Electricians who fit distribution boards in homes, shops and small workshops need a four-pole miniature circuit breaker. It protects a three-phase circuit and its neutral against overload and short circuit. They clip it to a rail, connect it from the front with a screwdriver, and must be able to take it off the rail alone, without dismantling the row. One hand movement switches all four poles, up for on. A fault in any pole must open all four, even if someone holds the breaker on. It is never opened for repair. It sells in the middle of the market, so cost matters, but not ahead of safe breaking.

| Need | Target or limit |
|---|---|
| Volume | 300,000 a year |
| Rating | 16 A, 400 V AC, 50 Hz; breaks 10 kA |
| Overload at 30 °C (EN 60898-1) | holds 18 A for an hour; opens within an hour at 23 A |
| Short circuit | holds at 80 A; opens at once at 160 A |
| Ambient | -25 to 55 °C; derating allowed when hot |
| Heat at 16 A | 7 W at most, all poles |
| Width | 72 mm, four modules of 18 mm |
| Height | 100 mm at most |
| Board's front plate | window 46 mm high, centred on the rail; plate 45 mm or more in front of the rail |
| Reach from the rail's front face | 85 mm forward, 7.5 mm back, in any position |
| Rail | EN 60715, 35 x 7.5 mm, lips 1 mm thick |
| Connections, top and bottom | wire of 0.75 to 25 mm², or comb pins of 4 x 1.5 mm; 3 N m on the screw |
| Creepage from live metal | 4 mm to surfaces a hand can touch; 6.3 mm between poles and to the rail |
| Touch protection | IP20 |
| Hand force | 50 N to switch, 30 N to release from the rail |

---

**Four narrow poles or one wide box**

Each pole gets 18 mm of width, and everything else follows from that. One 72 mm case with partitions would save seams, but a 70 mm deep draw at 0.6° adds 0.73 mm to each face, so a partition 1.5 mm thick at its edge would be 3 mm at its root. It would also have to be filled from the end. I make four flat poles instead, each a base and a cover with 1.5 mm side walls, 15 mm apart inside. Everything is laid into the base from one side. Two walls then stand between neighbouring poles.

The pole is 92 mm high. Terminals take the ends, the arc chute lies low at the back, the magnet in front of it, the bimetal high at the back, and the switching mechanism fills the 45 mm nose.

**Breaking 10 kA**

An arc split between steel plates costs about 25 V per gap. The peak from phase to neutral is 230 x 1.414 = 325 V. Thirteen plates of 0.8 mm at 1.7 mm pitch, with the horn and runner on either side, make 14 gaps, or 350 V. At 2 mm pitch the same 22.6 mm holds only 11 plates, 12 gaps and 300 V, which is too little. The contacts open about 5.5 mm. Steatite plates, 3.1 mm thick, protect the walls where the arc starts. Behind the chute, base and cover in turn shut half the width of each gap between plates, and the gas leaves at the lower end, away from the user.

**Sensing two kinds of fault**

The current passes through a 0.7 x 7.5 mm bimetal. From its root to the tie rod is 29 mm, so it bends 15.5e-6 x 29² / 0.7 = 0.019 mm per kelvin. I estimate 1.4 mm at 1.3 times the rated current. Travel goes with the current squared, so it is 1.05 mm at 18 A and 1.71 mm at 23 A. The catch overlaps by 0.8 mm, and rod and catch are both 9 mm from the pivot, so 0.8 mm frees it. A set screw bends the bimetal's bracket and places the release near 1.4 mm. A second, compensating bimetal would cancel the ambient, but the brief allows derating and the pole has no room to spare.

For short circuits a coil pulls a 5.1 mm plunger through 3 mm. It has 7.5 turns of 1.6 mm wire. With 6.5 turns of 1.9 mm the plunger would have about 3.7 N at 160 A, and with high friction it needs 3.5 N. The added turn makes that 3.7 x (7.5 / 6.5)² = 4.9 N. Wire of 1.5 mm would fit 8.5 turns and pull harder still, but it takes the breaker to 7.4 W.

**Holding on, letting go**

One tie bar turns all four handles 80°, up for on, and each drives a wire link from a 5 mm crank, which stops 12° past dead centre. The link doesn't push the contact carrier directly. It pushes a latch on the carrier, and the trip lever's catch holds that latch. When the catch lets go, the latch swings and the carrier is free, even with the handle held. When on, the link bears only 1.43 mm beside the latch's post, so about 20 N in the link puts 20 x 1.43 / 8.7 = 3.3 N on the catch.

The main spring gives 5.2 N/mm and is 4.5 mm compressed when closed, so 23 N. Levers of 6.4 and 33.3 mm turn that into about 4.4 N on the contact. The effort peaks as the contacts touch, at about 79 N mm a pole: 4 x 79 / 11.8 = 27 N at the tie bar, before friction.

Loose 2 mm pins run through the walls from trip lever to trip lever, with about 5.5° of lost motion. A latch is free after 0.8 / 9 rad, or 5.1°, so as drawn a pole can just free its own first. Its opening carrier then drives the lever on, and the pin drags the next one. The 0.4° to spare is only 0.06 mm at the pin, so the slot has to be resized with its tolerances; tripping all four with the handle held is then to be tested.

**Wires and rail**

A screw that presses straight on the wire cuts fine strands, so I use a rising cage. The M5 screw stands on the copper tongue and pulls the cage forward, which clamps the wire behind the tongue. The load closes in metal and the plastic carries none of it. At 3 N m the pull is about 3 / (0.2 x 0.005) = 3,000 N. With a thin wire at mid-span, the 2 mm floor sees 3,000 x 10.8 / 8 / 5.6 = 720 MPa, hence case hardening. The throat is 8 x 8 mm.

On the rail, a fixed hook takes the upper lip and a sprung catch in each outer pole takes the lower. Four catches would mean four releases. Lifting the bar with 50 N, 71 mm in front of the rail, pulls 50 x 71 / 35 / 2 = 51 N on each catch. Its face slopes 15°. Friction of 0.15 at lip and guide gives 8.5° each, so a pull alone shouldn't open it. A slider pushed in 5 mm draws the catch down 2.2 mm and parks it, so one person frees the two in turn. The neighbours stay on the rail, but how the breaker clears a fitted comb's pins is still to be worked out.

**Making 1.2 million poles a year**

The cases are injection moulded in flame-retardant PA6-GF30, with their openings on the parting line. At the nose the seam steps to 13 mm, so that the whole handle drum lies in the base. The bases' laps and the telescoping rivet sleeves lengthen the creepage; at the mid seam a sleeve gives 1 + 4.5 + 1 = 6.5 mm. Handle, tie bar and sliders use the same material. Carrier, trip lever and coil tube are PBT-GF30, the thin latch PPS-GF40, the rail catch acetal.

Terminals, fixed contact and contact arm are stamped copper. Plates, yoke, runner and cage are stamped steel, so each keeps one thickness. Screw, core and plunger are cold headed. Coil, link and tie rod are formed from wire. I buy the 2 x 16 pins, M3 set screws and nuts, and tubular rivets.

**Assembly**

The coil is welded to the lower terminal and the fixed contact, and the bimetal to the upper terminal and the runner. A 2.5 mm² sleeved flexible lead joins arm and bimetal. Switching bends it to a radius of about 6 mm, where 8 mm is usual, and the pole has no room for more, so its life is to be tested. Into the base go pins, side plate, chute, both welded groups, then arm, carrier and main spring, handle, latch, trip lever, link and tie rod. The second side plate and, in outer poles, catch and slider follow. The cover is riveted on at three points, the pole is calibrated under current, and the key's hole is plugged. Four poles are stacked with their couplers, four long rivets go through, and the tie bar is pinned on.

**Check against the brief**

- Volume: the processes suit 300,000 a year; not costed.
- Rating and 10 kA: to be tested. The tip meets a silvered copper arm, and welding is the risk there. Silver-tin oxide would invite it, so the tip is silver-graphite, which hardly welds to copper but wears faster. Its back is free of graphite, so that it can be welded to the fixed contact.
- Overload: to be tested; the estimate puts release between the limits.
- Short circuit: to be tested. With 6.5 turns I would expect about 120 A, so with 7.5 the release acts near 120 x 6.5 / 7.5 = 104 A. At 80 A the coil still pulls about 4.9 / 4 = 1.2 N, so the hold there with little friction must be worked out before the breaker is released.
- Ambient: at 55 °C the bimetal starts 0.47 mm ahead and releases near 17 A, so the data sheet derates the breaker to 12 A there. At 1.13 x 12 = 13.6 A the bimetal then stands at 0.47 + 0.60 = 1.07 mm, about where 18 A puts it at 30 °C. At -25 °C it starts 1.02 mm behind and releases near 27 A, which the data sheet must give too. To be tested.
- Heat: an estimated 6.6 milliohm a pole gives 4 x 16² x 0.0066 = 6.8 W, which is close to the limit. The coil's 250 mm of 1.6 mm wire has about 0.9 milliohm more than 220 mm of 1.9 mm would; to be tested.
- Width 72 mm and height 92 mm: met; parked catches stand out 1.2 mm below, which makes 93.2 mm of the 100 mm allowed.
- Front plate: met. The nose is 45 mm in a 46 mm window, and the shoulders stand at 44 mm, behind the plate at 45 mm. The handles' axle lies 10.5 mm above the nose's lower face. At 9 mm the tie bar, when off, would overhang the window's lower edge by 0.7 mm, and the plate would have to be tilted over it. At 10.5 mm the bar clears the edge by 0.8 mm, which is more than the play on rail and pins.
- Reach: met, 73.4 mm forward at mid-swing and 5.6 mm back with a slider pushed in, against 85 and 7.5 mm.
- Rail: met; the recess is 35.3 mm for 35 mm, hook and catch wedge the 1 mm lips, and 5.6 mm fits the 7.5 mm depth.
- Connections: the sizes are met, as the 8 mm throat takes flexible 25 mm² wire, at most 7.8 mm across, and the 4 mm pin, and the cage closes to 0.2 mm; 3 N m is to be tested, because of the cage floor. Its 720 MPa assumes rigid corners, and the core stays soft, so floor thickness and case depth must be calculated first.
- Creepage to the hand: 4 mm is met at the mouths, with 4.3 mm, but not shown over the screws, where 4.1 mm leaves 0.1 mm for the tolerances of screw, tongue and shoulder. These must be added up before release, and the heads set deeper if they need more. End walls of 1.5 mm would leave 3.3 mm at the mouths, and a longer path inside would cost clamping length, so the end walls are 2.5 mm thick and the sliders 1 mm thicker outside to match. The screws stand on the tongue, so their heads carry no clamping load and can be 2.6 mm thick. Heads of 3 mm would leave 3.8 mm; these leave 4.2 mm, less 0.1 mm when a head has risen by its play.
- Creepage between poles and to the rail: to be measured on the first mouldings. Both outer covers come from one mould, and an insert in it shuts the coupler slot of the right-hand one, which would otherwise stay open.
- IP20: missed, as far as I can tell, at the mouths. They are 9.5 mm wide and the screw holes 7 mm, too narrow for a 12 mm finger, but the test finger's rounded tip may reach the tongue, 4.3 mm inside the mouth. How much further the ends must grow, to lengthen the 8 mm throat and not the wider mouth, has to be worked out from that finger's profile; the height leaves 4 mm at each end. The model doesn't have this growth yet, and it holds up the breaker's release.
- Hand force: 27 N plus friction to switch and an estimated 9 to 14 N to release; both to be tested.

design.py (build123d, millimetres) builds the pieces and their assembly, and ends with product, the parts list, where each made piece names the folder of its shop programs. Its other words: bodies: what moves as one, the first standing still; joins: how the copies of a body hold; joints: a tree, each at 0 in the pose drawn; stops: copies that meet at the end of a range; loops: pins that close a linkage; couples: gears, screws, belts and cables; followers: pushed along until they touch; springs: their two ends; order: each copy with the way it comes from, and how far; show: about six seconds of the product at work; stands: false if it is held, hung or bolted down; mounted: what a wall, door or bench holds; set: formed after fitting; along: threaded on before the wire is fixed; yearly: how many are made in a year; spec: the ratings, loads, sizes and flows of such a product; tools: tool points with their payload; harnesses: wires and cables with their ends, holds and runs, cut to length. Part 1 of 2:

FILE: design.py
"""Four-pole miniature circuit breaker, C16, 400 V, 10 kA, switched off.

A pole is drawn lying on its side: X is the height, Y runs forward from the rail and Z crosses the pole.
"""
from functools import cache
from math import acos, asin, atan2, cos, degrees, radians, sin, tan

from build123d import *


def polar(radius, angle, about=(0, 0)):
    return Vector(about) + Vector(radius, 0).rotate(Axis.Z, angle)


def bearing(way):
    return degrees(atan2(way.Y, way.X))


# Ratings
VOLTS, AMPS = 400, 16

# Case
POLES, PITCH, HEIGHT = 4, 18, 90
ENDS = 1  # each end wall stands this far outside HEIGHT, for 4.3 of creepage from the tongues
MID = PITCH / 2
WALL, RIB, DRAFT, PLAY, LEAD_IN = 1.5, 1.3, 0.6, 0.2, 0.2
SHOULDER, FRONT, BACK = 44, 64, -5.4
NOSE_LOW, NOSE_HIGH, NOSE_SEAM = 22.5, 67.5, 13  # DIN 43880 nose, 45 high
NOSE_STEP, STEP_DROP, SEAM_JOG = 55.5, 0.6, 44.4
RAIL_LOW, RAIL_HIGH, RAIL_LIP, LIP_SLOT, REACH = 27.35, 62.65, 1, 1.3, 1.6  # EN 60715 top-hat rail, 35 x 7.5; hook and catch wedge its lips
BULGE_R, SEAL_ANGLE = 9.3, 104
PORT, PORT_HOLE, LOCATOR, DIMPLE, SIDE_LINE, CLIP_SLOTS = (55.6, 58.2), (56, 59.3), (65.5, 45), (26.5, 53.6), 10, (17.1, 68.9)
STACK_RIVETS = [(77.5, 4.2), (63.4, 60.4), (19, 25.5), (10.5, 4)]
POLE_RIVETS = [(74, 40.5), (16, 40.5), (17.5, 5.5)]
RIVET_D, RIVET_SINK, BOSS_R = 2.5, 1.6, 3.3
SLEEVES = [(at, NOSE_SEAM, 2.2) if at[1] > SHOULDER else (at, MID, 4.5) for at in STACK_RIVETS + POLE_RIVETS]  # creepage to the rivets: place, foot, height
DOWELS, PIN_D, PIN_L = [(81.8, 5.6), (41.3, 52.2)], 2, 16
VENT = (3, 8)
# The base laps the seam from inside, for 6.3 of creepage to nose and shoulders: (from X, to X, from Y, to Y, top)
LAP_OUT, LAP_IN, LAP_TOP, LAP_TALL, NOSE_TOP = 1.05, 1.85, NOSE_SEAM + 2, PITCH - WALL - PLAY, NOSE_HIGH - STEP_DROP
LAPS = [(NOSE_LOW + LAP_OUT, NOSE_LOW + LAP_IN, SHOULDER - LAP_IN, 54, LAP_TALL), (20, NOSE_LOW + LAP_IN, SHOULDER - LAP_IN, SHOULDER - LAP_OUT, LAP_TALL),
        (41, 63.4, FRONT - LAP_IN, FRONT - LAP_OUT, LAP_TOP), (NOSE_TOP - LAP_IN, NOSE_TOP - LAP_OUT, 40, 60.4, LAP_TOP), (NOSE_TOP - LAP_IN, 70.4, 40, 40.8, LAP_TOP)]

# Terminals
SCREW_ROW, ACCESS_D, PROBE_AT, PROBE_D = 8.5, 7, 35, 4
ROWS = (SCREW_ROW, HEIGHT - SCREW_ROW)
MOUTH_BACK, MOUTH_FRONT, MOUTH_W = 11.5, 24, 9.5  # for 25 mm2 wire, or a comb's 4 x 1.5 pin
SCREW_D, SCREW_PITCH, SCREW_L, HEAD_D, HEAD_H = 5, 0.8, 13.2, 8, 2.6  # M5, its head low for 4.1 of creepage to the shoulder
CROSS, CROSS_ARM, CROSS_DEPTH, SLOT_DEPTH = 4.8, 1.1, 2.1, 1.1
CAGE_T, CAGE_R, CAGE_L, CAGE_W, CAGE_OPEN = 2, 1, 8.4, 12.8, 8
STRIP_T, STRIP_W, RUNNER_T, TONGUE_END, THROAT_W = 1.2, 8, 1, 3.3, 8
SERRATIONS, SERRATION = (-2.5, 0, 2.5), (0.6, 0.2, 6)  # across the tongue: places; width, depth, length
TONGUE, HEAD_SEAT = MOUTH_FRONT - STRIP_T, MOUTH_FRONT + SCREW_L + HEAD_H + 0.1  # the wire is clamped on the tongue's back
CAGE_BACK, CAGE_TRAVEL = TONGUE - CAGE_OPEN - CAGE_T, CAGE_OPEN - 0.2  # shut, its round corners meet the tongue
CAGE_SIDE, CAGE_FLAP = (CAGE_W - CAGE_T) / 2, MOUTH_FRONT + 0.3 + CAGE_T / 2
CAGE_FRONT = CAGE_FLAP + 1.5 * CAGE_T + 0.06
CAGE_PATH = [(3.7, CAGE_FLAP), (-CAGE_SIDE, CAGE_FLAP), (-CAGE_SIDE, CAGE_BACK + CAGE_T / 2), (CAGE_SIDE, CAGE_BACK + CAGE_T / 2),
             (CAGE_SIDE, CAGE_FRONT - CAGE_T / 2), (-4.4, CAGE_FRONT - CAGE_T / 2)]
GUARD_T, GUARD_L, GUARD_BARB, APRON_T, APRON_W, APRON_L = 0.9, 5.6, 0.7, 1.1, 8.8, CAGE_TRAVEL + 1.8

# Conductors, by their centre lines
TONGUE_Y, FOOT_Y, HORN_Y, RUNNER_Y = TONGUE + STRIP_T / 2, 29.9, 27.2, 3.3
CONTACT, TIP_T, TIP_W = Vector(50.6, 25.5), 0.8, 4
BIMETAL_X, BIMETAL_T, BIMETAL_W, BIMETAL_L = 66.35, 0.7, 7.5, 35.5  # grade TB 1577 A: 3.1 milliohm; 1.4 mm of travel at 1.3 times the rated current
BIMETAL_FOOT, BIMETAL_ROOT, BRAID_Y = 3, 8, 29
TIP_SEAT, BRACKET_X, ADJUST_Y = CONTACT.X - TIP_T - STRIP_T / 2, 71.25, 16.2
ADJUST_L, PLUG_D, PLUG_NECK, PLUG_BARB = 3, 2.6, 2, 0.3
WELD_IN, WELD_OUT = BIMETAL_X - (BIMETAL_T + RUNNER_T) / 2, BIMETAL_X + (BIMETAL_T + STRIP_T) / 2
LOWER_PATH = [(TONGUE_END, TONGUE_Y), (15, TONGUE_Y), (15, FOOT_Y), (25, FOOT_Y)]
UPPER_PATH = [(HEIGHT - TONGUE_END, TONGUE_Y), (BRACKET_X, TONGUE_Y), (BRACKET_X, 13), (WELD_OUT, BIMETAL_ROOT), (WELD_OUT, BIMETAL_FOOT)]
HORN_PATH = [(35, FOOT_Y), (TIP_SEAT, FOOT_Y), (TIP_SEAT, 18), (44.3, 18), (42.3, HORN_Y), (23.2, HORN_Y)]
RUNNER_PATH = [(21.8, RUNNER_Y), (49, RUNNER_Y), (58.3, 21), (62, 21), (WELD_IN, BIMETAL_ROOT), (WELD_IN, BIMETAL_FOOT)]
LOWER_PILOT, UPPER_PILOT, PILOT_D = (19, FOOT_Y), (75.2, TONGUE_Y), 1.5  # for the die's pilot pin
LOWER_TERMINAL, UPPER_TERMINAL, FIXED_CONTACT = ((path, STRIP_T, STRIP_T, STRIP_W) for path in (LOWER_PATH, UPPER_PATH, HORN_PATH))
ARC_RUNNER = (RUNNER_PATH, RUNNER_T, RUNNER_T, STRIP_W)  # centre line, thickness, inside radius, width

# Arc chute
PLATES, PLATE_PITCH, PLATE_T, PLATE_L, LUG_L = 13, 1.7, 0.8, 18, 6
CHUTE, CHEEK_T, CHEEK_W, SIDE_PLATE_T = Vector(32.1, 15.2), 1.1, 22.6, 3.1
PLATE_W, CHUTE_BACK, CHUTE_FRONT = PITCH - 2 * (WALL + PLAY + CHEEK_T), CHUTE.Y - CHEEK_W / 2 - PLAY, CHUTE.Y + CHEEK_W / 2 + PLAY
CHUTE_Y = [CHUTE.Y + (k - (PLATES - 1) / 2) * PLATE_PITCH for k in range(PLATES)]

# Magnetic release for about 104 A, along its axis from the yoke's upper leg
MAGNET, YOKE_T, YOKE_W, YOKE_SPAN, YOKE_BACK, YOKE_R = Vector(41.7, 38.5), 1.5, 11.5, 15.4, 8.3, 0.8
YOKE_PATH = [(MAGNET.X + YOKE_T / 2, MAGNET.Y - YOKE_W / 2), (MAGNET.X + YOKE_T / 2, MAGNET.Y + YOKE_BACK),
             (MAGNET.X - YOKE_SPAN - YOKE_T / 2, MAGNET.Y + YOKE_BACK), (MAGNET.X - YOKE_SPAN - YOKE_T / 2, MAGNET.Y - YOKE_W / 2)]
YOKE = (YOKE_PATH, YOKE_T, YOKE_R, YOKE_W)
COIL_WIRE, COIL_R, COIL_PITCH, COIL_TURNS, LEAD_R, LEAD_L, LEAD_SLANT = 1.6, 4.75, 1.75, 7.5, 3, 5, 35  # the wire is 1.71 over its enamel
TUBE_D, TUBE_BORE, TUBE_L, FLANGE, CORE_L, SPIGOT_D = 7.2, 5.5, 21.2, 1, 4.5, 4.5
PLUNGER_D, PLUNGER_L, POCKET_D, POCKET_L, AIR_GAP = 5.1, 12.1, 3.3, 7.5, 3
STRIKER_D, STRIKER_HEAD, STRIKER_OUT = 1.6, 2.5, 3
YOKE_HOLES, LEAD_DROP = (SPIGOT_D + 0.1, TUBE_D + 0.1), MAGNET.Y - FOOT_Y - (STRIP_T + COIL_WIRE) / 2
PLUNGER_FACE = -FLANGE - CORE_L - AIR_GAP

# Handle and tie bar
AXLE, DRUM_R, DRUM_W, THROW = Vector(33, 59), 7.2, 7.8, 80  # off, the tie bar clears the front plate's window by 0.8
LEVER_T, BAR_AT, BAR_T, BAR_L, BAR_PIN_D = 3.1, 11.8, 5.2, POLES * PITCH - 2, 1.2
BAR_BACK, CHANNEL_L = BAR_AT - BULGE_R - 0.3, (POLES - 1) * PITCH + DRUM_W + 0.3
BAR_SINK, BAR_HEAD_D, BAR_HEAD_H = 1.2, 2, 0.5
BAR_GRIP = BAR_L - 2 * BAR_SINK
HANDLE_OFF = 90 + THROW / 2

# Mechanism, about its pivot, with the contacts just touching: 5.5 mm of gap, 4 N on the contact
PIVOT, OPEN, OVERTRAVEL, PAST_CENTRE = Vector(54.5, 46.5), 15, 6, 12
POST, POST_D, SPRING_POST = Vector(1, 12.5), 2.4, polar(6, -25)
LATCH_ANGLE, LATCH_L, LATCH_T, BITE, UNDERCUT = 209, 9.1, 1.2, 0.8, 20
EYE_ANGLE, LATCH_EYE = 194, 4.5  # on, the link pushes 1.4 beside the latch's post, which leaves 3.3 N on the catch
LATCH_SET, LATCH_SWING = 10, 60  # off, the link pulls the latch clear of its catch by more than the play of the pins
LINK_D, LINK_R, LINK_Z, CRANK_R = 1.5, 1.8, 15, 5
ARM_T, ARM_NOSE, ARM_EDGE, SEAT, SEAT_TILT = 1.5, 2.2, 3.9, Vector(2.7, 5.6), -7
CARRIER_Z, LATCH_Z, HUB_Z, SLEEVE_D, HUB_D = 9.9, 11.7, 15.9, 3.8, 5.8
TRIP, LOST_MOTION, COUPLER_R, COUPLER_ANGLE, COUPLER_D, COUPLER_L = 7, 4.5, 8.2, 208, 2, 16
ROD_EYE, ROD_D, ROD_R, ROD_L, ROD_Y, ROD_Z = polar(9, 285), 1, 1.5, 11.6, 37, 15.85
HEEL, LEVER_POST, FINGER = Vector(-ARM_EDGE, -12.5).rotate(Axis.Z, -TRIP), polar(5.5, 280), polar(6.4, -5.2)
LINK_EYE = polar(LATCH_EYE, EYE_ANGLE, POST)
CATCH_R = polar(LATCH_L - BITE / 2, LATCH_ANGLE + LATCH_SET, POST).length - 0.05
CATCH_ANGLE = bearing(polar(LATCH_L - BITE, LATCH_ANGLE + LATCH_SET, POST))


def at_off(point, turn=OPEN):
    """Where a point of the mechanism lies in the pole."""
    return PIVOT + Vector(point).rotate(Axis.Z, turn)


CRANK_ANGLE = bearing(at_off(polar(LATCH_EYE, EYE_ANGLE + LATCH_SET, POST), -OVERTRAVEL) - AXLE) - PAST_CENTRE + THROW
CRANK = polar(CRANK_R, CRANK_ANGLE, AXLE)
LINK_L = (at_off(LINK_EYE) - CRANK).length
OFF_STOP = at_off(LINK_EYE).X - 2.03
ROD_ANGLE = degrees(asin((ROD_Y - at_off(ROD_EYE).Y) / ROD_L))

# Springs: wire, outside diameter, active coils, free length, fitted length
SPRING_Y, SPRING_WALL = 52.7, NOSE_TOP - LAP_IN - 0.1
MAIN_SPRING = (0.7, 5.2, 5, 10.8, SPRING_WALL - at_off(SEAT).X - 0.4)
PLUNGER_SPRING = (0.25, 3, 8, 11.5, POCKET_L - STRIKER_HEAD + AIR_GAP)
SLIDER_SPRING = (0.4, 3.2, 10, 14.5, 11.6)
# Torsion springs: wire, mean radius, angle at which the coil starts, degrees wound, legs, preload in degrees
COIL_GAP = 0.05
HANDLE_SPRING = (0.45, 2.6, 190, 1810, 6, 8, 60)
HANDLE_POST = Vector(HANDLE_SPRING[1] + HANDLE_SPRING[0] / 2 + 1, 7).rotate(Axis.Z, HANDLE_SPRING[2] + HANDLE_SPRING[3]) + AXLE  # takes the fixed leg
TRIP_SPRING = (0.4, 3.3, 16.4, 1305, 5.5, 4.4, 40)
KEEPER_D, KEEPER_BORE, KEEPER_H = 8.4, HUB_D + 0.5, 0.75  # a ring in the cover keeps the trip spring's legs on their posts

# Rail slider and catch: pushed in, the slider's wedge draws the catch down and parks it
SLIDER_T, TAB_W, SLIDER_W, WING_T, WINGS_W, STROKE = 2.4, 10, 12.4, 1.1, 14.6, 5
SLIDER_END, WEDGE_W, WEDGE_ANGLE, WEDGE_TIP, DETENT = WALL + STROKE, 4.5, 30, SLIDER_T + 0.9, 0.2
CLIP_W, CLIP_WIDE, CLIP_TIP, CLIP_SLOPE, LEDGE = 10, 13.6, RAIL_LOW + 2, 15, 5.9
BEAD_R, BEAD_Y, GUIDE_END, GUIDE_BACK = 0.6, -0.8, 25.8, -1.8
SLIDER_SEAT = LEDGE + SLIDER_SPRING[4]

# Ribs as (from X, to X, from Y, to Y, height)
STRIP_REST, POCKET_IN, POCKET_OUT = MID - STRIP_W / 2 - 0.1, SCREW_ROW - CAGE_L / 2 - 0.15, SCREW_ROW + CAGE_L / 2 + 0.15
POCKET_BACK, CAGE_REST, NUT_SEAT = CAGE_BACK - GUARD_T - 0.05, MID - CAGE_W / 2 - 0.15, HEIGHT - POCKET_OUT - 2.5
POCKET_FOOT, PLUG_AT = POCKET_BACK - 1.1, (HEIGHT - POCKET_OUT - RIB, ADJUST_Y)
TERMINAL_RIBS = [(POCKET_IN - RIB, POCKET_IN, POCKET_FOOT, 43, MID), (POCKET_OUT, POCKET_OUT + RIB, POCKET_FOOT, 43, MID),  # cage pocket
                 (0.7, POCKET_OUT + RIB, POCKET_FOOT, POCKET_BACK, MID), (0.7, POCKET_IN, POCKET_FOOT, 25.5, MID),
                 (3.5, 5.5, 11.5, 39, CAGE_REST), (11.5, 13.5, 11.5, 39, CAGE_REST),  # cage rails
                 (3.5, 13.5, HEAD_SEAT - 1.4 - RIB, HEAD_SEAT - 1.4, MID), (3.5, 13.5, HEAD_SEAT, 43, MID)]  # screw's cradle, and the collar that sinks its head out of a finger's reach
BAFFLE = [(21.6, 22.9, a, b, MID) for a, b in zip(CHUTE_Y, CHUTE_Y[1:])]  # behind the chute, base and cover shut half of each gap in turn
RIBS = [*TERMINAL_RIBS, *[(HEIGHT - b, HEIGHT - a, *rest) for a, b, *rest in TERMINAL_RIBS],
        (21, 48.5, 27.9, 29.2, MID), (21.6, 22.9, 25, 28.5, MID), (35.5, 36.8, 28.5, 31.9, 6.5),  # fixed contact
        (21.6, 22.9, 0.7, 25.5, STRIP_REST), (59.2, 60.5, 16, 22, STRIP_REST),  # ends of chute and side plate
        *[(x, x + RIB, 0.7, CHUTE_BACK, STRIP_REST) for x in (26, 37, 45)], *[(x, x + RIB, CHUTE_FRONT, 28.5, STRIP_REST) for x in (26, 37)],
        *[(x, x + RIB, 44.5, 49.1, 5.5) for x in (28, 38)], (43.3, 44.3, 34, 48, 5.5),  # yoke, and its barrier to the coupler's slot
        (68.3, 72.5, 20.4, TONGUE_Y, MID), (72.1, 73.4, 20, 25.6, MID),  # these grip the upper terminal; the calibration screw bends its bracket over the first
        *[(72.1, 76.5, ADJUST_Y + y, ADJUST_Y + y + RIB, MID) for y in (-3.25 - RIB, 3.25)], (NUT_SEAT, 76.5, ADJUST_Y - 4, ADJUST_Y + 4, MID),
        (72.1, 76.5, ADJUST_Y - 0.7, ADJUST_Y + 0.7, 6.15),  # nut's pocket
        (66.5, 73, 41, 43, MID), (12.5, 15.5, 3.8, 5.8, MID), (16, 20.5, 0.7, 3.2, MID),  # behind the slit; webs between rivet bosses
        (0.7, 3.6, 0.7, 43, 3.2), (LEDGE - RIB, LEDGE, -4.4, 0.7, MID),  # slider's track; seat of the catch's spring
        *[(x - RIB, x, -4.4, 0.7, 7.25) for x in (10, SLIDER_SEAT - SLIDER_T - PLAY)]]  # spring's guides, and the catch's stop
BASE_RIBS = [(20, 74, 0.7, 2.65, MID), (20.7, 74, 1.65, 2.65, MID + 3.8), (21.6, 22.9, 2, 5.3, 6.5), *BAFFLE[::2],  # lap between the arc runner and the rail; the runner's seat
             (OFF_STOP - 2.2, OFF_STOP, 55.5, 63, LATCH_Z - 0.1), (50, 58.5, 58.3, 59.6, MID - ARM_T / 2 - 0.15),  # carrier's stop, arm's rest
             (65.5, 66.7, 45, 58.5, NOSE_SEAM), (65.5, 66.7, 42, 46, MID), (65.5, 72, 40.4, 43, MID),  # between lap and wall
             *[(62.3, 65.6, SPRING_Y + y - RIB / 2, SPRING_Y + y + RIB / 2, top) for y, top in ((-3.5, 11.6), (0, 6.3), (3.5, 11.6))],  # main spring's seat
             *[(66.9, 72.5, ROD_Y + y - RIB / 2, ROD_Y + y + RIB / 2, 4.4) for y in (-1.3, 1.3)]]  # tie rod's groove
COVER_RIBS = [(62.3, SPRING_WALL - 0.3, SPRING_Y - RIB / 2, SPRING_Y + RIB / 2, 6.3), *BAFFLE[1::2],
              (54, 58, 60, 63, 4.85), (63.7, 67, 42.9, 47, 2.8), (AXLE.X - 4.5, AXLE.X + 0.2, 64, 66.5, 2.2)]  # pads behind the recesses
UP = (Align.CENTER, Align.CENTER, Align.MIN)


def drafted(sketch, start, end, angle=DRAFT):
    """A sketch carried from one level to another, narrowing on the way."""
    with BuildPart() as prism:
        extrude(Pos(Z=start) * sketch, end - start, dir=(0, 0, 1))
        draft([f for f in prism.faces() if abs(f.normal_at().Z) < 0.5], Plane.XY.offset(start), angle if end > start else -angle)
    return prism.part


def patch(x0, x1, y0, y1):
    with BuildSketch() as area, Locations((x0, y0)):
        Rectangle(x1 - x0, y1 - y0, align=Align.MIN)
    return area.sketch


def disc(at, radius):
    with BuildSketch() as area, Locations(at):
        Circle(radius)
    return area.sketch


def block(x0, x1, y0, y1, z0, z1):
    return Solid.make_box(x1 - x0, y1 - y0, z1 - z0, Plane((x0, y0, z0)))


def pin(at, diameter, z0, z1):
    return Solid.make_cylinder(diameter / 2, z1 - z0, Plane((*tuple(at)[:2], z0)))


def band(path, thick, inside, play=0):
    """The edge of a strip that is bent along a centre line."""
    with BuildSketch() as edge:
        with BuildLine():
            FilletPolyline(path, radius=inside + thick / 2)
        trace(line_width=thick + 2 * play)
    return edge.sketch


def outline():
    """The side of a pole."""
    with BuildSketch() as side:
        Polygon((-ENDS, -3.2), (2.2, BACK), (20, BACK), (25.5, -3), (RAIL_LOW, -1.5), (RAIL_LOW, 0), (RAIL_HIGH, 0), (RAIL_HIGH, -RAIL_LIP),
                (RAIL_HIGH - REACH, -LIP_SLOT), (RAIL_HIGH - REACH, -3), (RAIL_HIGH - 0.3, BACK), (70, BACK), (HEIGHT + ENDS, -2.5),
                (HEIGHT + ENDS, SHOULDER), (NOSE_HIGH, SHOULDER), (NOSE_HIGH, NOSE_STEP), (NOSE_HIGH - STEP_DROP, NOSE_STEP + STEP_DROP),
                (NOSE_HIGH - STEP_DROP, FRONT), (NOSE_LOW, FRONT), (NOSE_LOW, SHOULDER), (-ENDS, SHOULDER))
        fillet([v for v in side.vertices() if v.Y == FRONT and v.X > NOSE_LOW or v.Y == SHOULDER and v.X in (-ENDS, HEIGHT + ENDS)], 0.8)
        add(disc(AXLE, BULGE_R) & patch(0, HEIGHT, FRONT - 1, HEIGHT))
    return side.sketch


def rooms():
    """The main room, and the two behind its rear wall."""
    with BuildSketch() as room:
        add([patch(WALL, HEIGHT - WALL, WALL, SHOULDER - WALL), patch(NOSE_LOW + WALL, NOSE_HIGH - WALL, WALL, NOSE_STEP + 1),
             patch(NOSE_LOW + WALL, NOSE_HIGH - WALL - STEP_DROP, WALL, FRONT - WALL), disc(AXLE, BULGE_R - WALL) & patch(0, HEIGHT, FRONT - WALL - 0.5, HEIGHT)])
        Polygon((WALL, 0), (WALL, -2.6), (2.8, BACK + WALL), (20.4, BACK + WALL), (21.5, GUIDE_BACK), (GUIDE_END, GUIDE_BACK), (GUIDE_END, 0))
        Polygon((RAIL_HIGH + WALL, 0), (RAIL_HIGH + WALL, BACK + WALL), (70, BACK + WALL), (HEIGHT - WALL, -1.2), (HEIGHT - WALL, 0))
    return room.faces()


def rod(at, z, way, diameter, length):
    return Solid.make_cylinder(diameter / 2, length, Plane((*tuple(at)[:2], z), z_dir=way))


def funnel(end, way):
    """The half of a wire entry that lies in one case half; the throat's cut corner bears the tongue's end."""
    with BuildPart() as entry:
        for x, back, front, width, corner in ((-0.5 - ENDS, MOUTH_BACK, MOUTH_FRONT, MOUTH_W, 0.1),
                                              *[(x, TONGUE - CAGE_OPEN, TONGUE, THROAT_W, 1.5) for x in (TONGUE_END - 0.4, POCKET_IN + 0.5)]):
            side = MID - width / 2
            with BuildSketch(Plane.YZ.offset(end + way * x)):
                Polygon((back, side), (front - corner, side), (front, side + corner), (front + 0.1, side + corner + MID), (back - 0.1, side + MID))
        loft(ruled=True)
    return entry.part


def openings():
    """What is cut through the walls of a case half, from its rim."""
    reach = LEVER_T / 2 - 0.03
    with BuildSketch() as window:  # its two ends stop the lever
        Polygon(polar(reach / sin(radians(THROW / 2)), -90, AXLE), polar(reach, 90 - HANDLE_OFF, polar(14, 180 - HANDLE_OFF, AXLE)),
                polar(reach, HANDLE_OFF + 90, polar(14, HANDLE_OFF, AXLE)))
    return [funnel(0, 1), funnel(HEIGHT, -1), drafted(window.sketch, MID - DRUM_W / 2 - 0.1, NOSE_SEAM + 1, -DRAFT),
            *[rod((x, HEAD_SEAT - 0.3), MID, (0, 1, 0), ACCESS_D, 5) for x in ROWS],
            rod((HEIGHT - POCKET_IN - 0.5, PROBE_AT), MID, (1, 0, 0), PROBE_D, 6)]


def slits():
    """The blind slits in the cover's rim: an L under the upper screw, and a short one over the lower."""
    return [block(NOSE_HIGH + 0.3, 73.3, SHOULDER - 0.8, SHOULDER + 0.3, MID - 1, MID),
            *[block(x, x + 0.6, SHOULDER - 0.6, SHOULDER + 0.3, PITCH - NOSE_SEAM, MID) for x in (15.2, NOSE_HIGH + 0.3)]]


def rebates():
    """The cover's room for the base's laps."""
    return [drafted(patch(x0 - 0.1, x1 + 0.1, y0 - 0.1, y1 + 0.1), PITCH - top - PLAY, MID + 1, -DRAFT) for x0, x1, y0, y1, top in LAPS]


def coupler_slot():
    with BuildPart() as slot:
        with BuildSketch():
            SlotArc(CenterArc(PIVOT, COUPLER_R, COUPLER_ANGLE - OVERTRAVEL - 2, OVERTRAVEL + OPEN + TRIP + 3, mode=Mode.PRIVATE), COUPLER_D + 0.5)
        extrude(amount=WALL)
    return slot.part


def channel(slider):
    """The ways for rail slider and catch, which also vent the arc chute, or the vent of a pole that has none."""
    out = -1 - ENDS
    if not slider:
        return [drafted(patch(out, WALL + 0.5, *VENT), MID + 1, MID - STRIP_W / 2)]
    track, stop = SLIDER_T + 0.15, SHOULDER - WALL + 0.1
    ways = [(patch(out, track, 40, SHOULDER + 1), TAB_W), (patch(out, track, WALL - 0.1, stop), SLIDER_W),
            (patch(SLIDER_T - WING_T - 0.25, track, WALL - 0.1, stop), WINGS_W), (patch(out, WEDGE_TIP + PLAY, -1, 2), WEDGE_W),
            (patch(out, 3, BACK + WALL, 0), CLIP_WIDE), (patch(out, RAIL_LOW + 1, BACK - 1, -0.7) - patch(3, 20, BACK + WALL + 0.3, 0), CLIP_W)]
    return [drafted(way, MID + 1, MID - width / 2 - PLAY) for way, width in ways]


def over_rim(seam):
    """The room of the other case half; the seam steps at the foot of the nose."""
    return [drafted(patch(-20, HEIGHT + 20, -20, SEAM_JOG + 0.2), MID, 2 * PITCH, -3), drafted(patch(-20, HEIGHT + 20, SEAM_JOG + 0.1, HEIGHT), seam, 2 * PITCH, -3)]


def recesses(cover):
    """What is sunk into the outside of a side wall."""
    both = [*[pin(at, 4.4, 0, RIVET_SINK) for at in STACK_RIVETS + POLE_RIVETS],
            rod(polar(BULGE_R - 1.2, SEAL_ANGLE, AXLE), 0, polar(1, SEAL_ANGLE), 2.4, 3),  # notch for the handle's seal
            rod(polar(BULGE_R - 0.2, SEAL_ANGLE, AXLE), 0, polar(1, SEAL_ANGLE + 90), 1.8, 5),  # its wire's run-out
            rod((ROWS[cover], SHOULDER - 2), 0, (0, 1, 0), 3, 3)]  # notch for a terminal cover
    accessory = [pin(PORT, 7.2, 0, 1), pin(PORT_HOLE, 3.7, 0, 3.9), pin(LOCATOR, 2, 0, 1.9), pin(DIMPLE, 4, 0, 0.15),
                 block(2, HEIGHT - 2, SIDE_LINE, SIDE_LINE + 0.4, 0, 0.15), *[block(x, x + 0.8, SHOULDER - 0.4, SHOULDER + 1, 0, 4.2) for x in CLIP_SLOTS]]
    return both + accessory if cover else both


def case_half(seam, ribs, bosses, holes):
    """A case half with its side wall on Z = 0; seam is the height of its rim round the nose."""
    rivets = STACK_RIVETS + POLE_RIVETS
    seats = [drafted(band(*strip[:3], 0.03 if strip is UPPER_TERMINAL else 0.1), MID + 1, MID - strip[3] / 2 - 0.1)  # the draft wedges the bimetal's strip fast
             for strip in (LOWER_TERMINAL, UPPER_TERMINAL, FIXED_CONTACT, ARC_RUNNER, YOKE)]
    aprons = [drafted(patch(x - PLAY, x + APRON_T + PLAY, POCKET_FOOT - 1, CAGE_BACK), MID + 1, MID - APRON_W / 2 - PLAY)
              for x in (ROWS[0] - GUARD_L / 2 - APRON_T, ROWS[1] + GUARD_L / 2)]
    with BuildPart() as half:
        add(drafted(outline(), NOSE_SEAM, 0))
        add([*[drafted(room, NOSE_SEAM, WALL) for room in rooms()], *over_rim(seam)], mode=Mode.SUBTRACT)
        add([*[drafted(patch(*rib[:4]), WALL, rib[4]) for rib in RIBS + ribs], *bosses, drafted(disc(AXLE, 2.1), WALL, MID - DRUM_W / 2 - 0.15),
             *[drafted(disc(at, BOSS_R), WALL, seam if at[1] > SHOULDER else MID) for at in rivets], *[drafted(disc(at, 2.1), WALL, MID) for at in DOWELS]])
        add([*openings(), *seats, *aprons, *holes, *[drafted(disc(at, RIVET_D / 2 + 0.05), 1, PITCH, -DRAFT) for at in rivets],
             *[pin(at, PIN_D + 0.05, MID - PIN_L / 2 - 0.1, MID) for at in (AXLE, PIVOT)],
             *[rod((x, MOUTH_FRONT + SCREW_L), MID, (0, 1, 0), HEAD_D + PLAY, HEAD_H + 0.1) for x in ROWS],  # cradles of the screws' heads
             rod(PLUG_AT, MID, (-1, 0, 0), 3.2, 1.7),  # for the calibrating key and its plug
             along_height(PLUG_AT) * Solid.make_cone(PLUG_NECK / 2, PLUG_D / 2, RIB)], mode=Mode.SUBTRACT)
    return half.part


@cache
def base_blank():
    return case_half(NOSE_SEAM, BASE_RIBS, [drafted(disc(PIVOT, 2.3), WALL, MID - ARM_T / 2 - 0.15), *[pin(at, 2.2, MID, MID + 2) for at in DOWELS],
                                            pin(HANDLE_POST, 2, WALL, 4.9), *[drafted(disc(at, 2.3), foot, foot + high) for at, foot, high in SLEEVES],
                                            *[drafted(patch(*lap), top, WALL, -DRAFT) for *lap, top in LAPS]], recesses(False))


@cache
def cover_blank():
    return case_half(PITCH - NOSE_SEAM, COVER_RIBS, [pin(PIVOT, KEEPER_D, WALL, WALL + KEEPER_H), pin(PORT, 8.8, WALL, 2), drafted(disc(PORT_HOLE, 2.7), WALL, 4.85)],
                     [*[pin(at, 2.3, MID - 4, MID) for at in DOWELS], pin(PIVOT, KEEPER_BORE, PITCH - HUB_Z - 0.15, MID), *recesses(True), *slits(), *rebates(),
                      *[drafted(disc(at, 2.42), PITCH - foot, PITCH - foot - high - 0.2) for at, foot, high in SLEEVES]])


def make_base(slider, coupler=True):
    """The first pole takes no coupler, so its side is shut"""
    with BuildPart() as base:
        add(base_blank())
        add(channel(slider) + [coupler_slot()] * coupler, mode=Mode.SUBTRACT)
    return base.part


def make_cover(slider, coupler=True):
    """The last pole passes no coupler on, so an insert in the mould shuts its side"""
    with BuildPart() as cover:
        add(cover_blank())
        add(channel(slider) + [coupler_slot()] * coupler, mode=Mode.SUBTRACT)
        mirror(about=Plane.XY.offset(MID), mode=Mode.REPLACE)
    return cover.part


def make_strip(path, thick, inside, width):
    with BuildPart() as strip:
        extrude(band(path, thick, inside), width / 2, both=True)
    return strip.part


def make_terminal(strip, row, pilot):
    with BuildPart() as terminal:
        add(make_strip(*strip))
        with Locations(*[(row + x, TONGUE) for x in SERRATIONS]):
            Box(*SERRATION, align=(Align.CENTER, Align.MIN, Align.CENTER), mode=Mode.SUBTRACT)
        with Locations(Plane((*pilot, 0), z_dir=(0, 1, 0))):
            Cylinder(PILOT_D / 2, STRIP_T, mode=Mode.SUBTRACT)
    return terminal.part


def make_yoke():
    with BuildPart() as yoke:
        add(make_strip(*YOKE))
        with BuildSketch(Plane.YZ), Locations((MAGNET.Y, 0)):
            Circle(YOKE_W / 2)
            Rectangle(YOKE_W, YOKE_W, align=(Align.MIN, Align.CENTER))
        extrude(amount=HEIGHT, mode=Mode.INTERSECT)
        for way, diameter in zip((1, -1), YOKE_HOLES):
            with Locations(Plane(MAGNET - (YOKE_SPAN / 2, 0), z_dir=(way, 0, 0))):
                Cylinder(diameter / 2, YOKE_SPAN, align=UP, mode=Mode.SUBTRACT)
    return yoke.part


def make_cage():
    """Folded, case-hardened strip; its two ends lap and are tapped together, five threads deep like an M5 nut."""
    with BuildPart() as cage:
        extrude(band(CAGE_PATH, CAGE_T, CAGE_R), CAGE_L / 2, both=True)
        with Locations(Plane((0, TONGUE, 0), z_dir=(0, 1, 0))):
            Cylinder(SCREW_D / 2, 10, align=UP, mode=Mode.SUBTRACT)
    return cage.part


def make_wire_guard():
    """Clips round the cage, and the side walls keep the clip shut; its apron shuts the throat behind the rising floor."""
    side, back = (CAGE_W + GUARD_T) / 2, CAGE_BACK - GUARD_T / 2
    short, long = CAGE_FLAP + (CAGE_T + GUARD_T) / 2, CAGE_FRONT + GUARD_T / 2
    with BuildSketch() as clip:
        add(band([(0, short), (-side, short), (-side, back), (side, back), (side, long), (0, long)], GUARD_T, CAGE_R + CAGE_T))
        add(patch(GUARD_BARB - CAGE_W / 2, CAGE_W / 2 - GUARD_BARB, TONGUE, SHOULDER), mode=Mode.SUBTRACT)
    with BuildPart() as guard:
        add(drafted(clip.sketch, -GUARD_L / 2, GUARD_L / 2))
        add(drafted(patch(-APRON_W / 2, APRON_W / 2, CAGE_BACK - APRON_L, CAGE_BACK), -GUARD_L / 2, -GUARD_L / 2 - APRON_T))
    return guard.part


def make_plug():
    """Snaps into the calibrating key's hole, so that no wire gets in."""
    with BuildPart() as plug:
        Cone(PLUG_NECK / 2, PLUG_D / 2, RIB, align=UP)
        Cone(PLUG_NECK / 2 - LEAD_IN, PLUG_NECK / 2 + PLUG_BARB, 0.7, align=(Align.CENTER, Align.CENTER, Align.MAX))
    return plug.part


SCREW_PROFILE = [(0, 0), (SCREW_D / 2 - 0.6, 0), (SCREW_D / 2, 0.6), (SCREW_D / 2, SCREW_L), (HEAD_D / 2, SCREW_L), (HEAD_D / 2, SCREW_L + HEAD_H - 0.2),
                 (HEAD_D / 2 - 0.5, SCREW_L + HEAD_H), (0, SCREW_L + HEAD_H)]


def cross():
    with BuildSketch() as recess:
        Rectangle(CROSS, CROSS_ARM)
        Rectangle(CROSS_ARM, CROSS)
        Rectangle(2.2, 2.2, rotation=45)
    return recess.sketch


def make_terminal_screw():
    with BuildPart() as screw:
        with BuildSketch(Plane.XZ):
            Polygon(SCREW_PROFILE)
        revolve()
        with BuildSketch(Plane.XY.offset(SCREW_L + HEAD_H)):
            add(cross())
        extrude(amount=-CROSS_DEPTH, mode=Mode.SUBTRACT)
        with Locations((0, 0, SCREW_L + HEAD_H)):
            Box(2 * HEAD_D, CROSS_ARM, 2 * SLOT_DEPTH, mode=Mode.SUBTRACT)
    return screw.part


def make_bimetal():
    with BuildPart() as bimetal:
        Box(BIMETAL_L, BIMETAL_W, BIMETAL_T, align=(Align.MIN, Align.CENTER, Align.MIN))
    return bimetal.part


def make_contact_tip():
    with BuildPart() as tip:
        with BuildSketch():
            RectangleRounded(TIP_W, TIP_W, 0.5)
        extrude(amount=TIP_T)
    return tip.part


def make_arc_plate():
    with BuildPart() as plate:
        with BuildSketch() as blank:
            Rectangle(PLATE_L, PLATE_W)
            Rectangle(LUG_L, PLATE_W + 2 * CHEEK_T - 0.1)
            Polygon((PLATE_L / 2, 4), (2, 1), (0, 0), (2, -1), (PLATE_L / 2, -4), mode=Mode.SUBTRACT)  # the notch draws the arc in
            fillet([v for v in blank.vertices() if abs(v.X) != LUG_L / 2 or abs(v.Y) > PLATE_W / 2 + 0.5], 0.4)
        extrude(amount=PLATE_T)
    return plate.part


def make_chute_cheek():
    with BuildPart() as cheek:
        with BuildSketch():
            RectangleRounded(PLATE_L, CHEEK_W, 0.5)
            with GridLocations(0, PLATE_PITCH, 1, PLATES):
                Rectangle(LUG_L - 0.08, PLATE_T - 0.04, mode=Mode.SUBTRACT)
        extrude(amount=CHEEK_T)
        chamfer([edge for slot in cheek.faces().sort_by(Axis.Z)[-1].inner_wires() for edge in slot.edges()], LEAD_IN)  # leads the lugs in
    return cheek.part


def make_side_plate():
    with BuildPart() as plate:
        with BuildSketch() as face:
            Polygon((41.4, 4), (50, 4), (58.9, 17), (58.9, 27.6), (41.4, 27.6))
            fillet(face.vertices(), 1)
        extrude(amount=SIDE_PLATE_T)
    return plate.part


def round_wire(path, diameter):
    with BuildPart() as wire:
        with BuildSketch(Plane(path @ 0, z_dir=path % 0)):
            Circle(diameter / 2)
        sweep(path=path)
    return wire.part


def make_coil():
    """Enamelled wire; each lead is bent to lie on the strip that it is welded to."""
    rise = COIL_PITCH * COIL_TURNS
    with BuildLine() as path:
        turns = Helix(COIL_PITCH, rise, COIL_R, center=(0, 0, -rise / 2))
        for end, way in ((0, -1), (1, 1)):
            corner = turns @ end - (0, LEAD_DROP)
            lead = Vector(way * sin(radians(LEAD_SLANT)), 0, way * cos(radians(LEAD_SLANT)))
            FilletPolyline(turns @ end, corner, corner + lead * (LEAD_R + LEAD_L), radius=LEAD_R)
    return round_wire(path.wire(), COIL_WIRE)


def make_torsion_spring(wire, radius, start, wound, first_leg, last_leg, preload):
    rise = (wire + COIL_GAP) * wound / 360
    with BuildPart() as spring:  # close coils as one ring
        add(pin((0, 0), 2 * radius + wire + 0.04, -wire / 2 - 0.02, rise + wire / 2 + 0.02))
        add(pin((0, 0), 2 * radius - wire - 0.04, -wire, rise + wire), mode=Mode.SUBTRACT)
        add([rod(polar(radius, start), 0, polar(1, start - 90), wire, first_leg), rod(polar(radius, start + wound), rise, polar(1, start + wound + 90), wire, last_leg)])
    return spring.part


def make_staple(diameter, radius, span, first_leg, last_leg):
    """Wire bent to a U, its legs pointing to -Z."""
    with BuildLine() as path:
        FilletPolyline((0, 0, -first_leg), (0, 0, 0), (span, 0, 0), (span, 0, -last_leg), radius=radius)
    return round_wire(path.wire(), diameter)


LINK = (LINK_D, LINK_R, LINK_L, 8, LINK_Z - LATCH_Z + 0.6)
TIE_ROD = (ROD_D, ROD_R, ROD_L, 4.5, ROD_Z - WALL - 0.15)


def make_coil_spring(wire, outer, coils, free, fitted):
    with BuildPart() as spring:
        with BuildSketch():
            Circle(outer / 2)
            Circle(outer / 2 - wire, mode=Mode.SUBTRACT)
        extrude(amount=fitted)
    return spring.part


def make_round(profile):
    """A piece of revolution about Z, from its (radius, height) corners."""
    with BuildPart() as piece:
        with BuildSketch(Plane.XZ):
            Polygon(profile)
        revolve()
    return piece.part


TUBE_END, PLUNGER_END, POCKET_END = -FLANGE - TUBE_L, PLUNGER_FACE - PLUNGER_L, PLUNGER_FACE - POCKET_L
TUBE = [(0, TUBE_END), (TUBE_D / 2 - 0.2, TUBE_END), (TUBE_D / 2, -FLANGE), (TUBE_BORE / 2 + 0.02, -FLANGE), (TUBE_BORE / 2 + 0.02, -FLANGE - 3),
        (TUBE_BORE / 2 - 0.16, PLUNGER_END), (0, PLUNGER_END)]
CORE_BORE, HEAD_FACE = STRIKER_D + 0.3, POCKET_END + STRIKER_HEAD
CORE = [(CORE_BORE / 2, -FLANGE - CORE_L), (TUBE_BORE / 2 - 0.2, -FLANGE - CORE_L), (TUBE_BORE / 2 + 0.05, -FLANGE - 3), (TUBE_BORE / 2 + 0.05, -FLANGE),
        (TUBE_D / 2 - 0.1, -FLANGE), (TUBE_D / 2 - 0.1, 0), (SPIGOT_D / 2, 0), (SPIGOT_D / 2, YOKE_T - 0.3), (SPIGOT_D / 2 - 0.3, YOKE_T), (CORE_BORE / 2, YOKE_T)]
PLUNGER = [(0, PLUNGER_END), (PLUNGER_D / 2 - 0.6, PLUNGER_END), (PLUNGER_D / 2, PLUNGER_END + 0.6), (PLUNGER_D / 2, PLUNGER_FACE), (POCKET_D / 2, PLUNGER_FACE),
           (POCKET_D / 2, POCKET_END), (1, POCKET_END), (0, POCKET_END - 0.6)]
STRIKER = [(0, POCKET_END), (POCKET_D / 2 - 0.3, POCKET_END), (POCKET_D / 2 + 0.03, POCKET_END + 0.3), (POCKET_D / 2 + 0.03, HEAD_FACE), (STRIKER_D / 2, HEAD_FACE),
           (STRIKER_D / 2, STRIKER_OUT - 0.3), (STRIKER_D / 2 - 0.3, STRIKER_OUT), (0, STRIKER_OUT)]


def make_pin(diameter, length):
    with BuildPart() as dowel:
        Cylinder(diameter / 2, length, align=UP)
        chamfer(dowel.edges().filter_by(GeomType.CIRCLE), LEAD_IN)
    return dowel.part


def make_rivet(grip):
    """Tubular rivet as set, flanged at both ends."""
    with BuildPart() as rivet:
        Cylinder(RIVET_D / 2, grip)
        with Locations((0, 0, -grip / 2 - 0.2), (0, 0, grip / 2 + 0.2)):
            Cylinder(2, 0.4)
        Cylinder(RIVET_D / 2 - 0.3, grip + 1, mode=Mode.SUBTRACT)
    return rivet.part


def make_handle():
    """The lever points along X."""
    stud = polar(5.4, HANDLE_SPRING[2] - HANDLE_OFF - degrees(acos((HANDLE_SPRING[1] + HANDLE_SPRING[0] / 2 + 0.8) / 5.4)))
    with BuildPart() as handle:
        with BuildSketch(mode=Mode.PRIVATE) as side:
            Circle(DRUM_R)
            SlotCenterPoint((BAR_AT / 2, 0), (BAR_AT, 0), LEVER_T)
            Rectangle(DRUM_R + 0.1, LEVER_T + 0.8, align=(Align.MIN, Align.CENTER))  # step at the lever's root
        add(drafted(side.sketch, -DRUM_W / 2, DRUM_W / 2))
        with BuildSketch(mode=Mode.PRIVATE) as hollow:
            SlotArc(CenterArc((0, 0), 4.1, CRANK_ANGLE - HANDLE_OFF + 55, 250, mode=Mode.PRIVATE), 3.2)
        add(drafted(hollow.sketch, DRUM_W / 2, WALL - DRUM_W / 2), mode=Mode.SUBTRACT)
        for at, diameter in (((0, 0), PIN_D + PLAY), (polar(CRANK_R, CRANK_ANGLE - HANDLE_OFF), LINK_D + 0.15), ((BAR_AT, 0), BAR_PIN_D + 0.1)):
            add(pin(at, diameter, -DRUM_W, DRUM_W), mode=Mode.SUBTRACT)
        add(pin(stud, 1.6, -DRUM_W / 2 - 3.35, -DRUM_W / 2))  # for the spring
    return handle.part


def make_tie_bar():
    """A channel over the four levers, about the axis of its pin."""
    with BuildPart() as bar:
        with BuildSketch():
            SlotCenterPoint((-BAR_T / 2, 0), (0, 0), BAR_T)
            add(patch(-BAR_BACK, BAR_T, -BAR_T, BAR_T), mode=Mode.INTERSECT)
        extrude(amount=BAR_L / 2, both=True)
        chamfer(bar.edges().filter_by(Plane.XY).filter_by(lambda e: e.center().X > 0.1 - BAR_BACK), 0.4)
        with BuildSketch():
            Circle(LEVER_T / 2 + 0.08)
            Rectangle(BAR_BACK, LEVER_T + 0.16, align=(Align.MAX, Align.CENTER))
        extrude(amount=CHANNEL_L / 2, both=True, mode=Mode.SUBTRACT)
        with Locations(*[Plane((0, 0, way * BAR_L / 2), z_dir=(0, 0, way)) for way in (-1, 1)]):
            CounterBoreHole(BAR_PIN_D / 2 + 0.05, BAR_HEAD_D / 2 + 0.3, BAR_SINK, 5)
    return bar.part


def make_tie_pin():
    """Headed wire, as riveted over at its far end."""
    with BuildPart() as wire:
        Cylinder(BAR_PIN_D / 2, BAR_GRIP)
        with Locations(*[(0, 0, way * (BAR_GRIP + BAR_HEAD_H) / 2) for way in (-1, 1)]):
            Cylinder(BAR_HEAD_D / 2, BAR_HEAD_H)
    return wire.part


def make_contact_arm():
    """Hangs on the carrier's post; its slot on the pivot pin gives the overtravel."""
    nose = CONTACT - PIVOT + (ARM_NOSE, 0)
    seat = [SEAT + Vector(x, y).rotate(Axis.Z, SEAT_TILT) for x, y in ((0, -3.2), (0, -1.4), (2, -1.4), (2, 1.4), (0, 1.4), (0, 3.2))]
    with BuildPart() as arm:
        with BuildSketch() as blank:
            Polygon(nose + (ARM_NOSE, 0), (3.3, -4), *seat, POST + (2.7, 0), POST - (2.7, 0), (-ARM_EDGE, 2), (-ARM_EDGE, -14), nose - (1, 0))
            add([disc(nose, ARM_NOSE), disc(POST, 2.7)])
            fillet([v for v in blank.vertices() if any((Vector(v) - p).length < 0.01 for p in seat[1:5])], 0.4)
            add(disc(POST, POST_D / 2 + 0.06), mode=Mode.SUBTRACT)
            SlotCenterPoint((-0.6, 0.05), (-0.05, 0), PIN_D + PLAY, mode=Mode.SUBTRACT)
        extrude(amount=ARM_T)
    return arm.part


def make_carrier():
    with BuildPart() as carrier:
        with BuildSketch(Plane.XY.offset(CARRIER_Z)):
            Polygon((2, 0), (2.6, 10.5), POST + (0, 2.6), POST + (-5, 2.6), polar(2, 180, LINK_EYE), polar(2, 195, LINK_EYE), polar(2.8, 195))
            add([disc((0, 0), 2.8), disc(POST, 2.7), disc(LINK_EYE, 2)])
            SlotCenterPoint(SPRING_POST / 2, SPRING_POST, 3.4)
        extrude(amount=LATCH_Z - CARRIER_Z)
        with BuildSketch(Plane.XY.offset(LATCH_Z)):  # the link's end runs in a blind groove, clear of the live arm; its ends stop the latch
            SlotArc(CenterArc(POST, LATCH_EYE, EYE_ANGLE - 1, LATCH_SWING + 2, mode=Mode.PRIVATE), LINK_D + 0.3)
        extrude(amount=-0.8, mode=Mode.SUBTRACT)
        add([drafted(disc((0, 0), SLEEVE_D / 2), LATCH_Z, HUB_Z), pin(SPRING_POST, 2, LATCH_Z, LATCH_Z + 2.9),
             spot(POST, MID - ARM_T / 2) * make_pin(POST_D, LATCH_Z + LATCH_T + 0.1 - MID + ARM_T / 2)])
        add(pin((0, 0), PIN_D + 0.15, 0, PITCH), mode=Mode.SUBTRACT)
    return carrier.part


def make_latch():
    """A pawl along X from its post. It is plastic, and so keeps the live arm from link and handle."""
    eye, land = polar(LATCH_EYE, EYE_ANGLE - LATCH_ANGLE), Vector(LATCH_L, -0.3)
    with BuildPart() as latch:
        with BuildSketch():
            Polygon((0, 2.6), (0, -2.6), eye - (0, 2.1), polar(1.4, 270 - UNDERCUT, land), land, (LATCH_L, 0), (eye.X, 0), eye + (0, 2.1))
            add([disc((0, 0), 2.6), disc(eye, 2.1)])
            add([disc((0, 0), POST_D / 2 + 0.06), disc(eye, LINK_D / 2 + 0.06)], mode=Mode.SUBTRACT)
        extrude(amount=LATCH_T)
    return latch.part


def make_trip_lever():
    """Its catch bears the latch; the tie rod pulls at its eye; the striker hits its paddle, whose heel then kicks the contact arm open."""
    socket, top, land = polar(COUPLER_R, COUPLER_ANGLE), LATCH_Z + 1.6, polar(CATCH_R - 0.3, CATCH_ANGLE)
    with BuildSketch() as trunk:  # takes the previous pole's coupler, with enough lost motion for one pole to trip alone
        SlotArc(CenterArc((0, 0), COUPLER_R, COUPLER_ANGLE - LOST_MOTION, 2 * LOST_MOTION, mode=Mode.PRIVATE), 4)
    with BuildSketch() as bore:
        SlotArc(CenterArc((0, 0), COUPLER_R, COUPLER_ANGLE - LOST_MOTION, 2 * LOST_MOTION, mode=Mode.PRIVATE), COUPLER_D + 0.45)
    with BuildSketch() as paddle:
        Polygon((-8, -5.5), (-8.4, -10.8), HEEL - (0.6, 0.9), HEEL, (-6.5, -9.6), (-6.5, -5.5))
    with BuildPart() as lever:
        with BuildSketch(Plane.XY.offset(LATCH_Z)):
            Polygon((0, 0), polar(COUPLER_R, COUPLER_ANGLE - LOST_MOTION), (-7.5, -10.2), HEEL, polar(1.7, -90, ROD_EYE), polar(1.7, 0, ROD_EYE))
            add([trunk.sketch, paddle.sketch, disc(ROD_EYE, 1.7), disc((0, 0), HUB_D / 2)])
            SlotCenterPoint(FINGER / 2, FINGER, 2)  # rests on the carrier's post
            with BuildLine():
                rim = CenterArc((0, 0), CATCH_R, CATCH_ANGLE, 18)
                Polyline(rim @ 1, polar(2, 190), (0, 0), polar(2.6, CATCH_ANGLE + 180 - UNDERCUT, land), land, rim @ 0)  # undercut, so that the freed latch swings clear
            make_face()
        extrude(amount=top - LATCH_Z)
        add([drafted(trunk.sketch, LATCH_Z, WALL + 0.3), drafted(paddle.sketch, LATCH_Z, 6.5), pin((0, 0), HUB_D, top, HUB_Z),
             pin(socket, 3.8, top, top + 3), pin(LEVER_POST, 1.6, top, HUB_Z + 0.3)])
        add([drafted(bore.sketch, WALL + 0.3, LATCH_Z), pin(socket, COUPLER_D + 0.08, top, PITCH), pin((0, 0), SLEEVE_D + 0.15, 0, PITCH),
             pin(ROD_EYE, ROD_D + 0.15, 0, PITCH)], mode=Mode.SUBTRACT)
    return lever.part


def make_slider():
    """Runs under the pole, pushed by its tab or its grooves; the catch's bead climbs the wedge and drops into the dent behind its crest."""
    touch, stop = polar(BEAD_R + 0.02, WEDGE_ANGLE, (SLIDER_T - BEAD_R, BEAD_Y)), SHOULDER - WALL
    crest, tip = (touch.Y + (touch.X - x) / tan(radians(WEDGE_ANGLE)) for x in (0, SLIDER_T))
    with BuildPart() as slider:
        with BuildSketch():
            Polygon((0, SLIDER_END), (0, crest), (SLIDER_T, tip), (WEDGE_TIP, tip), (WEDGE_TIP, 0), (SLIDER_T, 2), (SLIDER_T, SLIDER_END))
            add(disc((DETENT - 0.9, BEAD_Y + STROKE), 0.9), mode=Mode.SUBTRACT)
        extrude(amount=WEDGE_W / 2, both=True)
        with BuildSketch(Plane.YZ.offset(-ENDS)):  # flush with the end wall
            add([patch(SLIDER_END, stop, -SLIDER_W / 2, SLIDER_W / 2), patch(stop, SHOULDER, -TAB_W / 2, TAB_W / 2)])
        extrude(amount=SLIDER_T + ENDS)
        add(block(SLIDER_T - WING_T, SLIDER_T, SLIDER_END, stop, -WINGS_W / 2, WINGS_W / 2))
        add([block(-ENDS, SLIDER_T, MOUTH_BACK, MOUTH_FRONT + STROKE, -MOUTH_W / 2, MOUTH_W / 2),  # clears a fitted wire over the whole stroke
             *[block(-ENDS, 0.8 - ENDS, y, y + 1.4, -4, 4) for y in (31.5, 34.5, 37.5)],  # grooves for a thumb or a blade
             rod((-ENDS, SHOULDER - 3), 0, (0, 1, 0), 2.2, 3)], mode=Mode.SUBTRACT)
    return slider.part


def wedge_window():
    with BuildPart() as window:
        with BuildSketch():
            add([patch(SLIDER_T - BEAD_R, LEDGE, BACK - 1, BEAD_Y), patch(SLIDER_T + 0.5, LEDGE, BEAD_Y, 0)])
            add(disc((SLIDER_T - BEAD_R, BEAD_Y), BEAD_R), mode=Mode.SUBTRACT)
        extrude(amount=WEDGE_W / 2 + PLAY, both=True)
    return window.part

def make_rail_catch():
    """Ramps over the rail's lower lip; its spring then wedges the sloping face behind the lip."""
    front, rear, lug, wing_end = -0.3, BACK + WALL + 0.15, LEDGE - RIB, GUIDE_END - 0.3
    heel = polar(1.7, 180 - CLIP_SLOPE, (CLIP_TIP, -LIP_SLOT))
    with BuildSketch() as narrow:
        Polygon((0, BEAD_Y + BEAD_R), (0, -3.2), (2, BACK + PLAY), (20, BACK + PLAY), (RAIL_LOW - 0.2, -5), (CLIP_TIP, -LIP_SLOT - 0.6), (CLIP_TIP, -LIP_SLOT), heel,
                (wing_end, heel.Y), (wing_end, front), (SLIDER_SEAT, front), (SLIDER_SEAT, rear - 0.05), (lug, rear - 0.05), (lug, front),
                (WEDGE_TIP, front), (WEDGE_TIP, BEAD_Y), (SLIDER_T - BEAD_R, BEAD_Y), (SLIDER_T - BEAD_R, BEAD_Y + BEAD_R))
        add(disc((SLIDER_T - BEAD_R, BEAD_Y), BEAD_R))
    with BuildSketch() as wings:
        Polygon((0.6, -1.5), (0.6, rear), (lug, rear), (lug, front), (WEDGE_TIP, front), (WEDGE_TIP, -1.5))
        add([patch(SLIDER_SEAT, 20, rear, front), patch(20, wing_end, GUIDE_BACK + 0.15, front)])
    with BuildPart() as catch:
        add([drafted(narrow.sketch, 0, CLIP_W / 2), *[drafted(face, 0, CLIP_WIDE / 2) for face in wings.faces()]])
        add(drafted(patch(20.5, wing_end, -3.8, -2.2), CLIP_W / 2, WALL / 2), mode=Mode.SUBTRACT)  # cores out the nose
        mirror(about=Plane.XY)
        add(wedge_window(), mode=Mode.SUBTRACT)
    return catch.part


def make_set_screw():
    with BuildPart() as screw:  # ISO 4026 M3 x 3
        Cylinder(1.5, ADJUST_L, align=(Align.CENTER, Align.CENTER, Align.MAX))
        with BuildSketch():
            RegularPolygon(0.75, 6, major_radius=False)
        extrude(amount=-1.2, mode=Mode.SUBTRACT)
    return screw.part
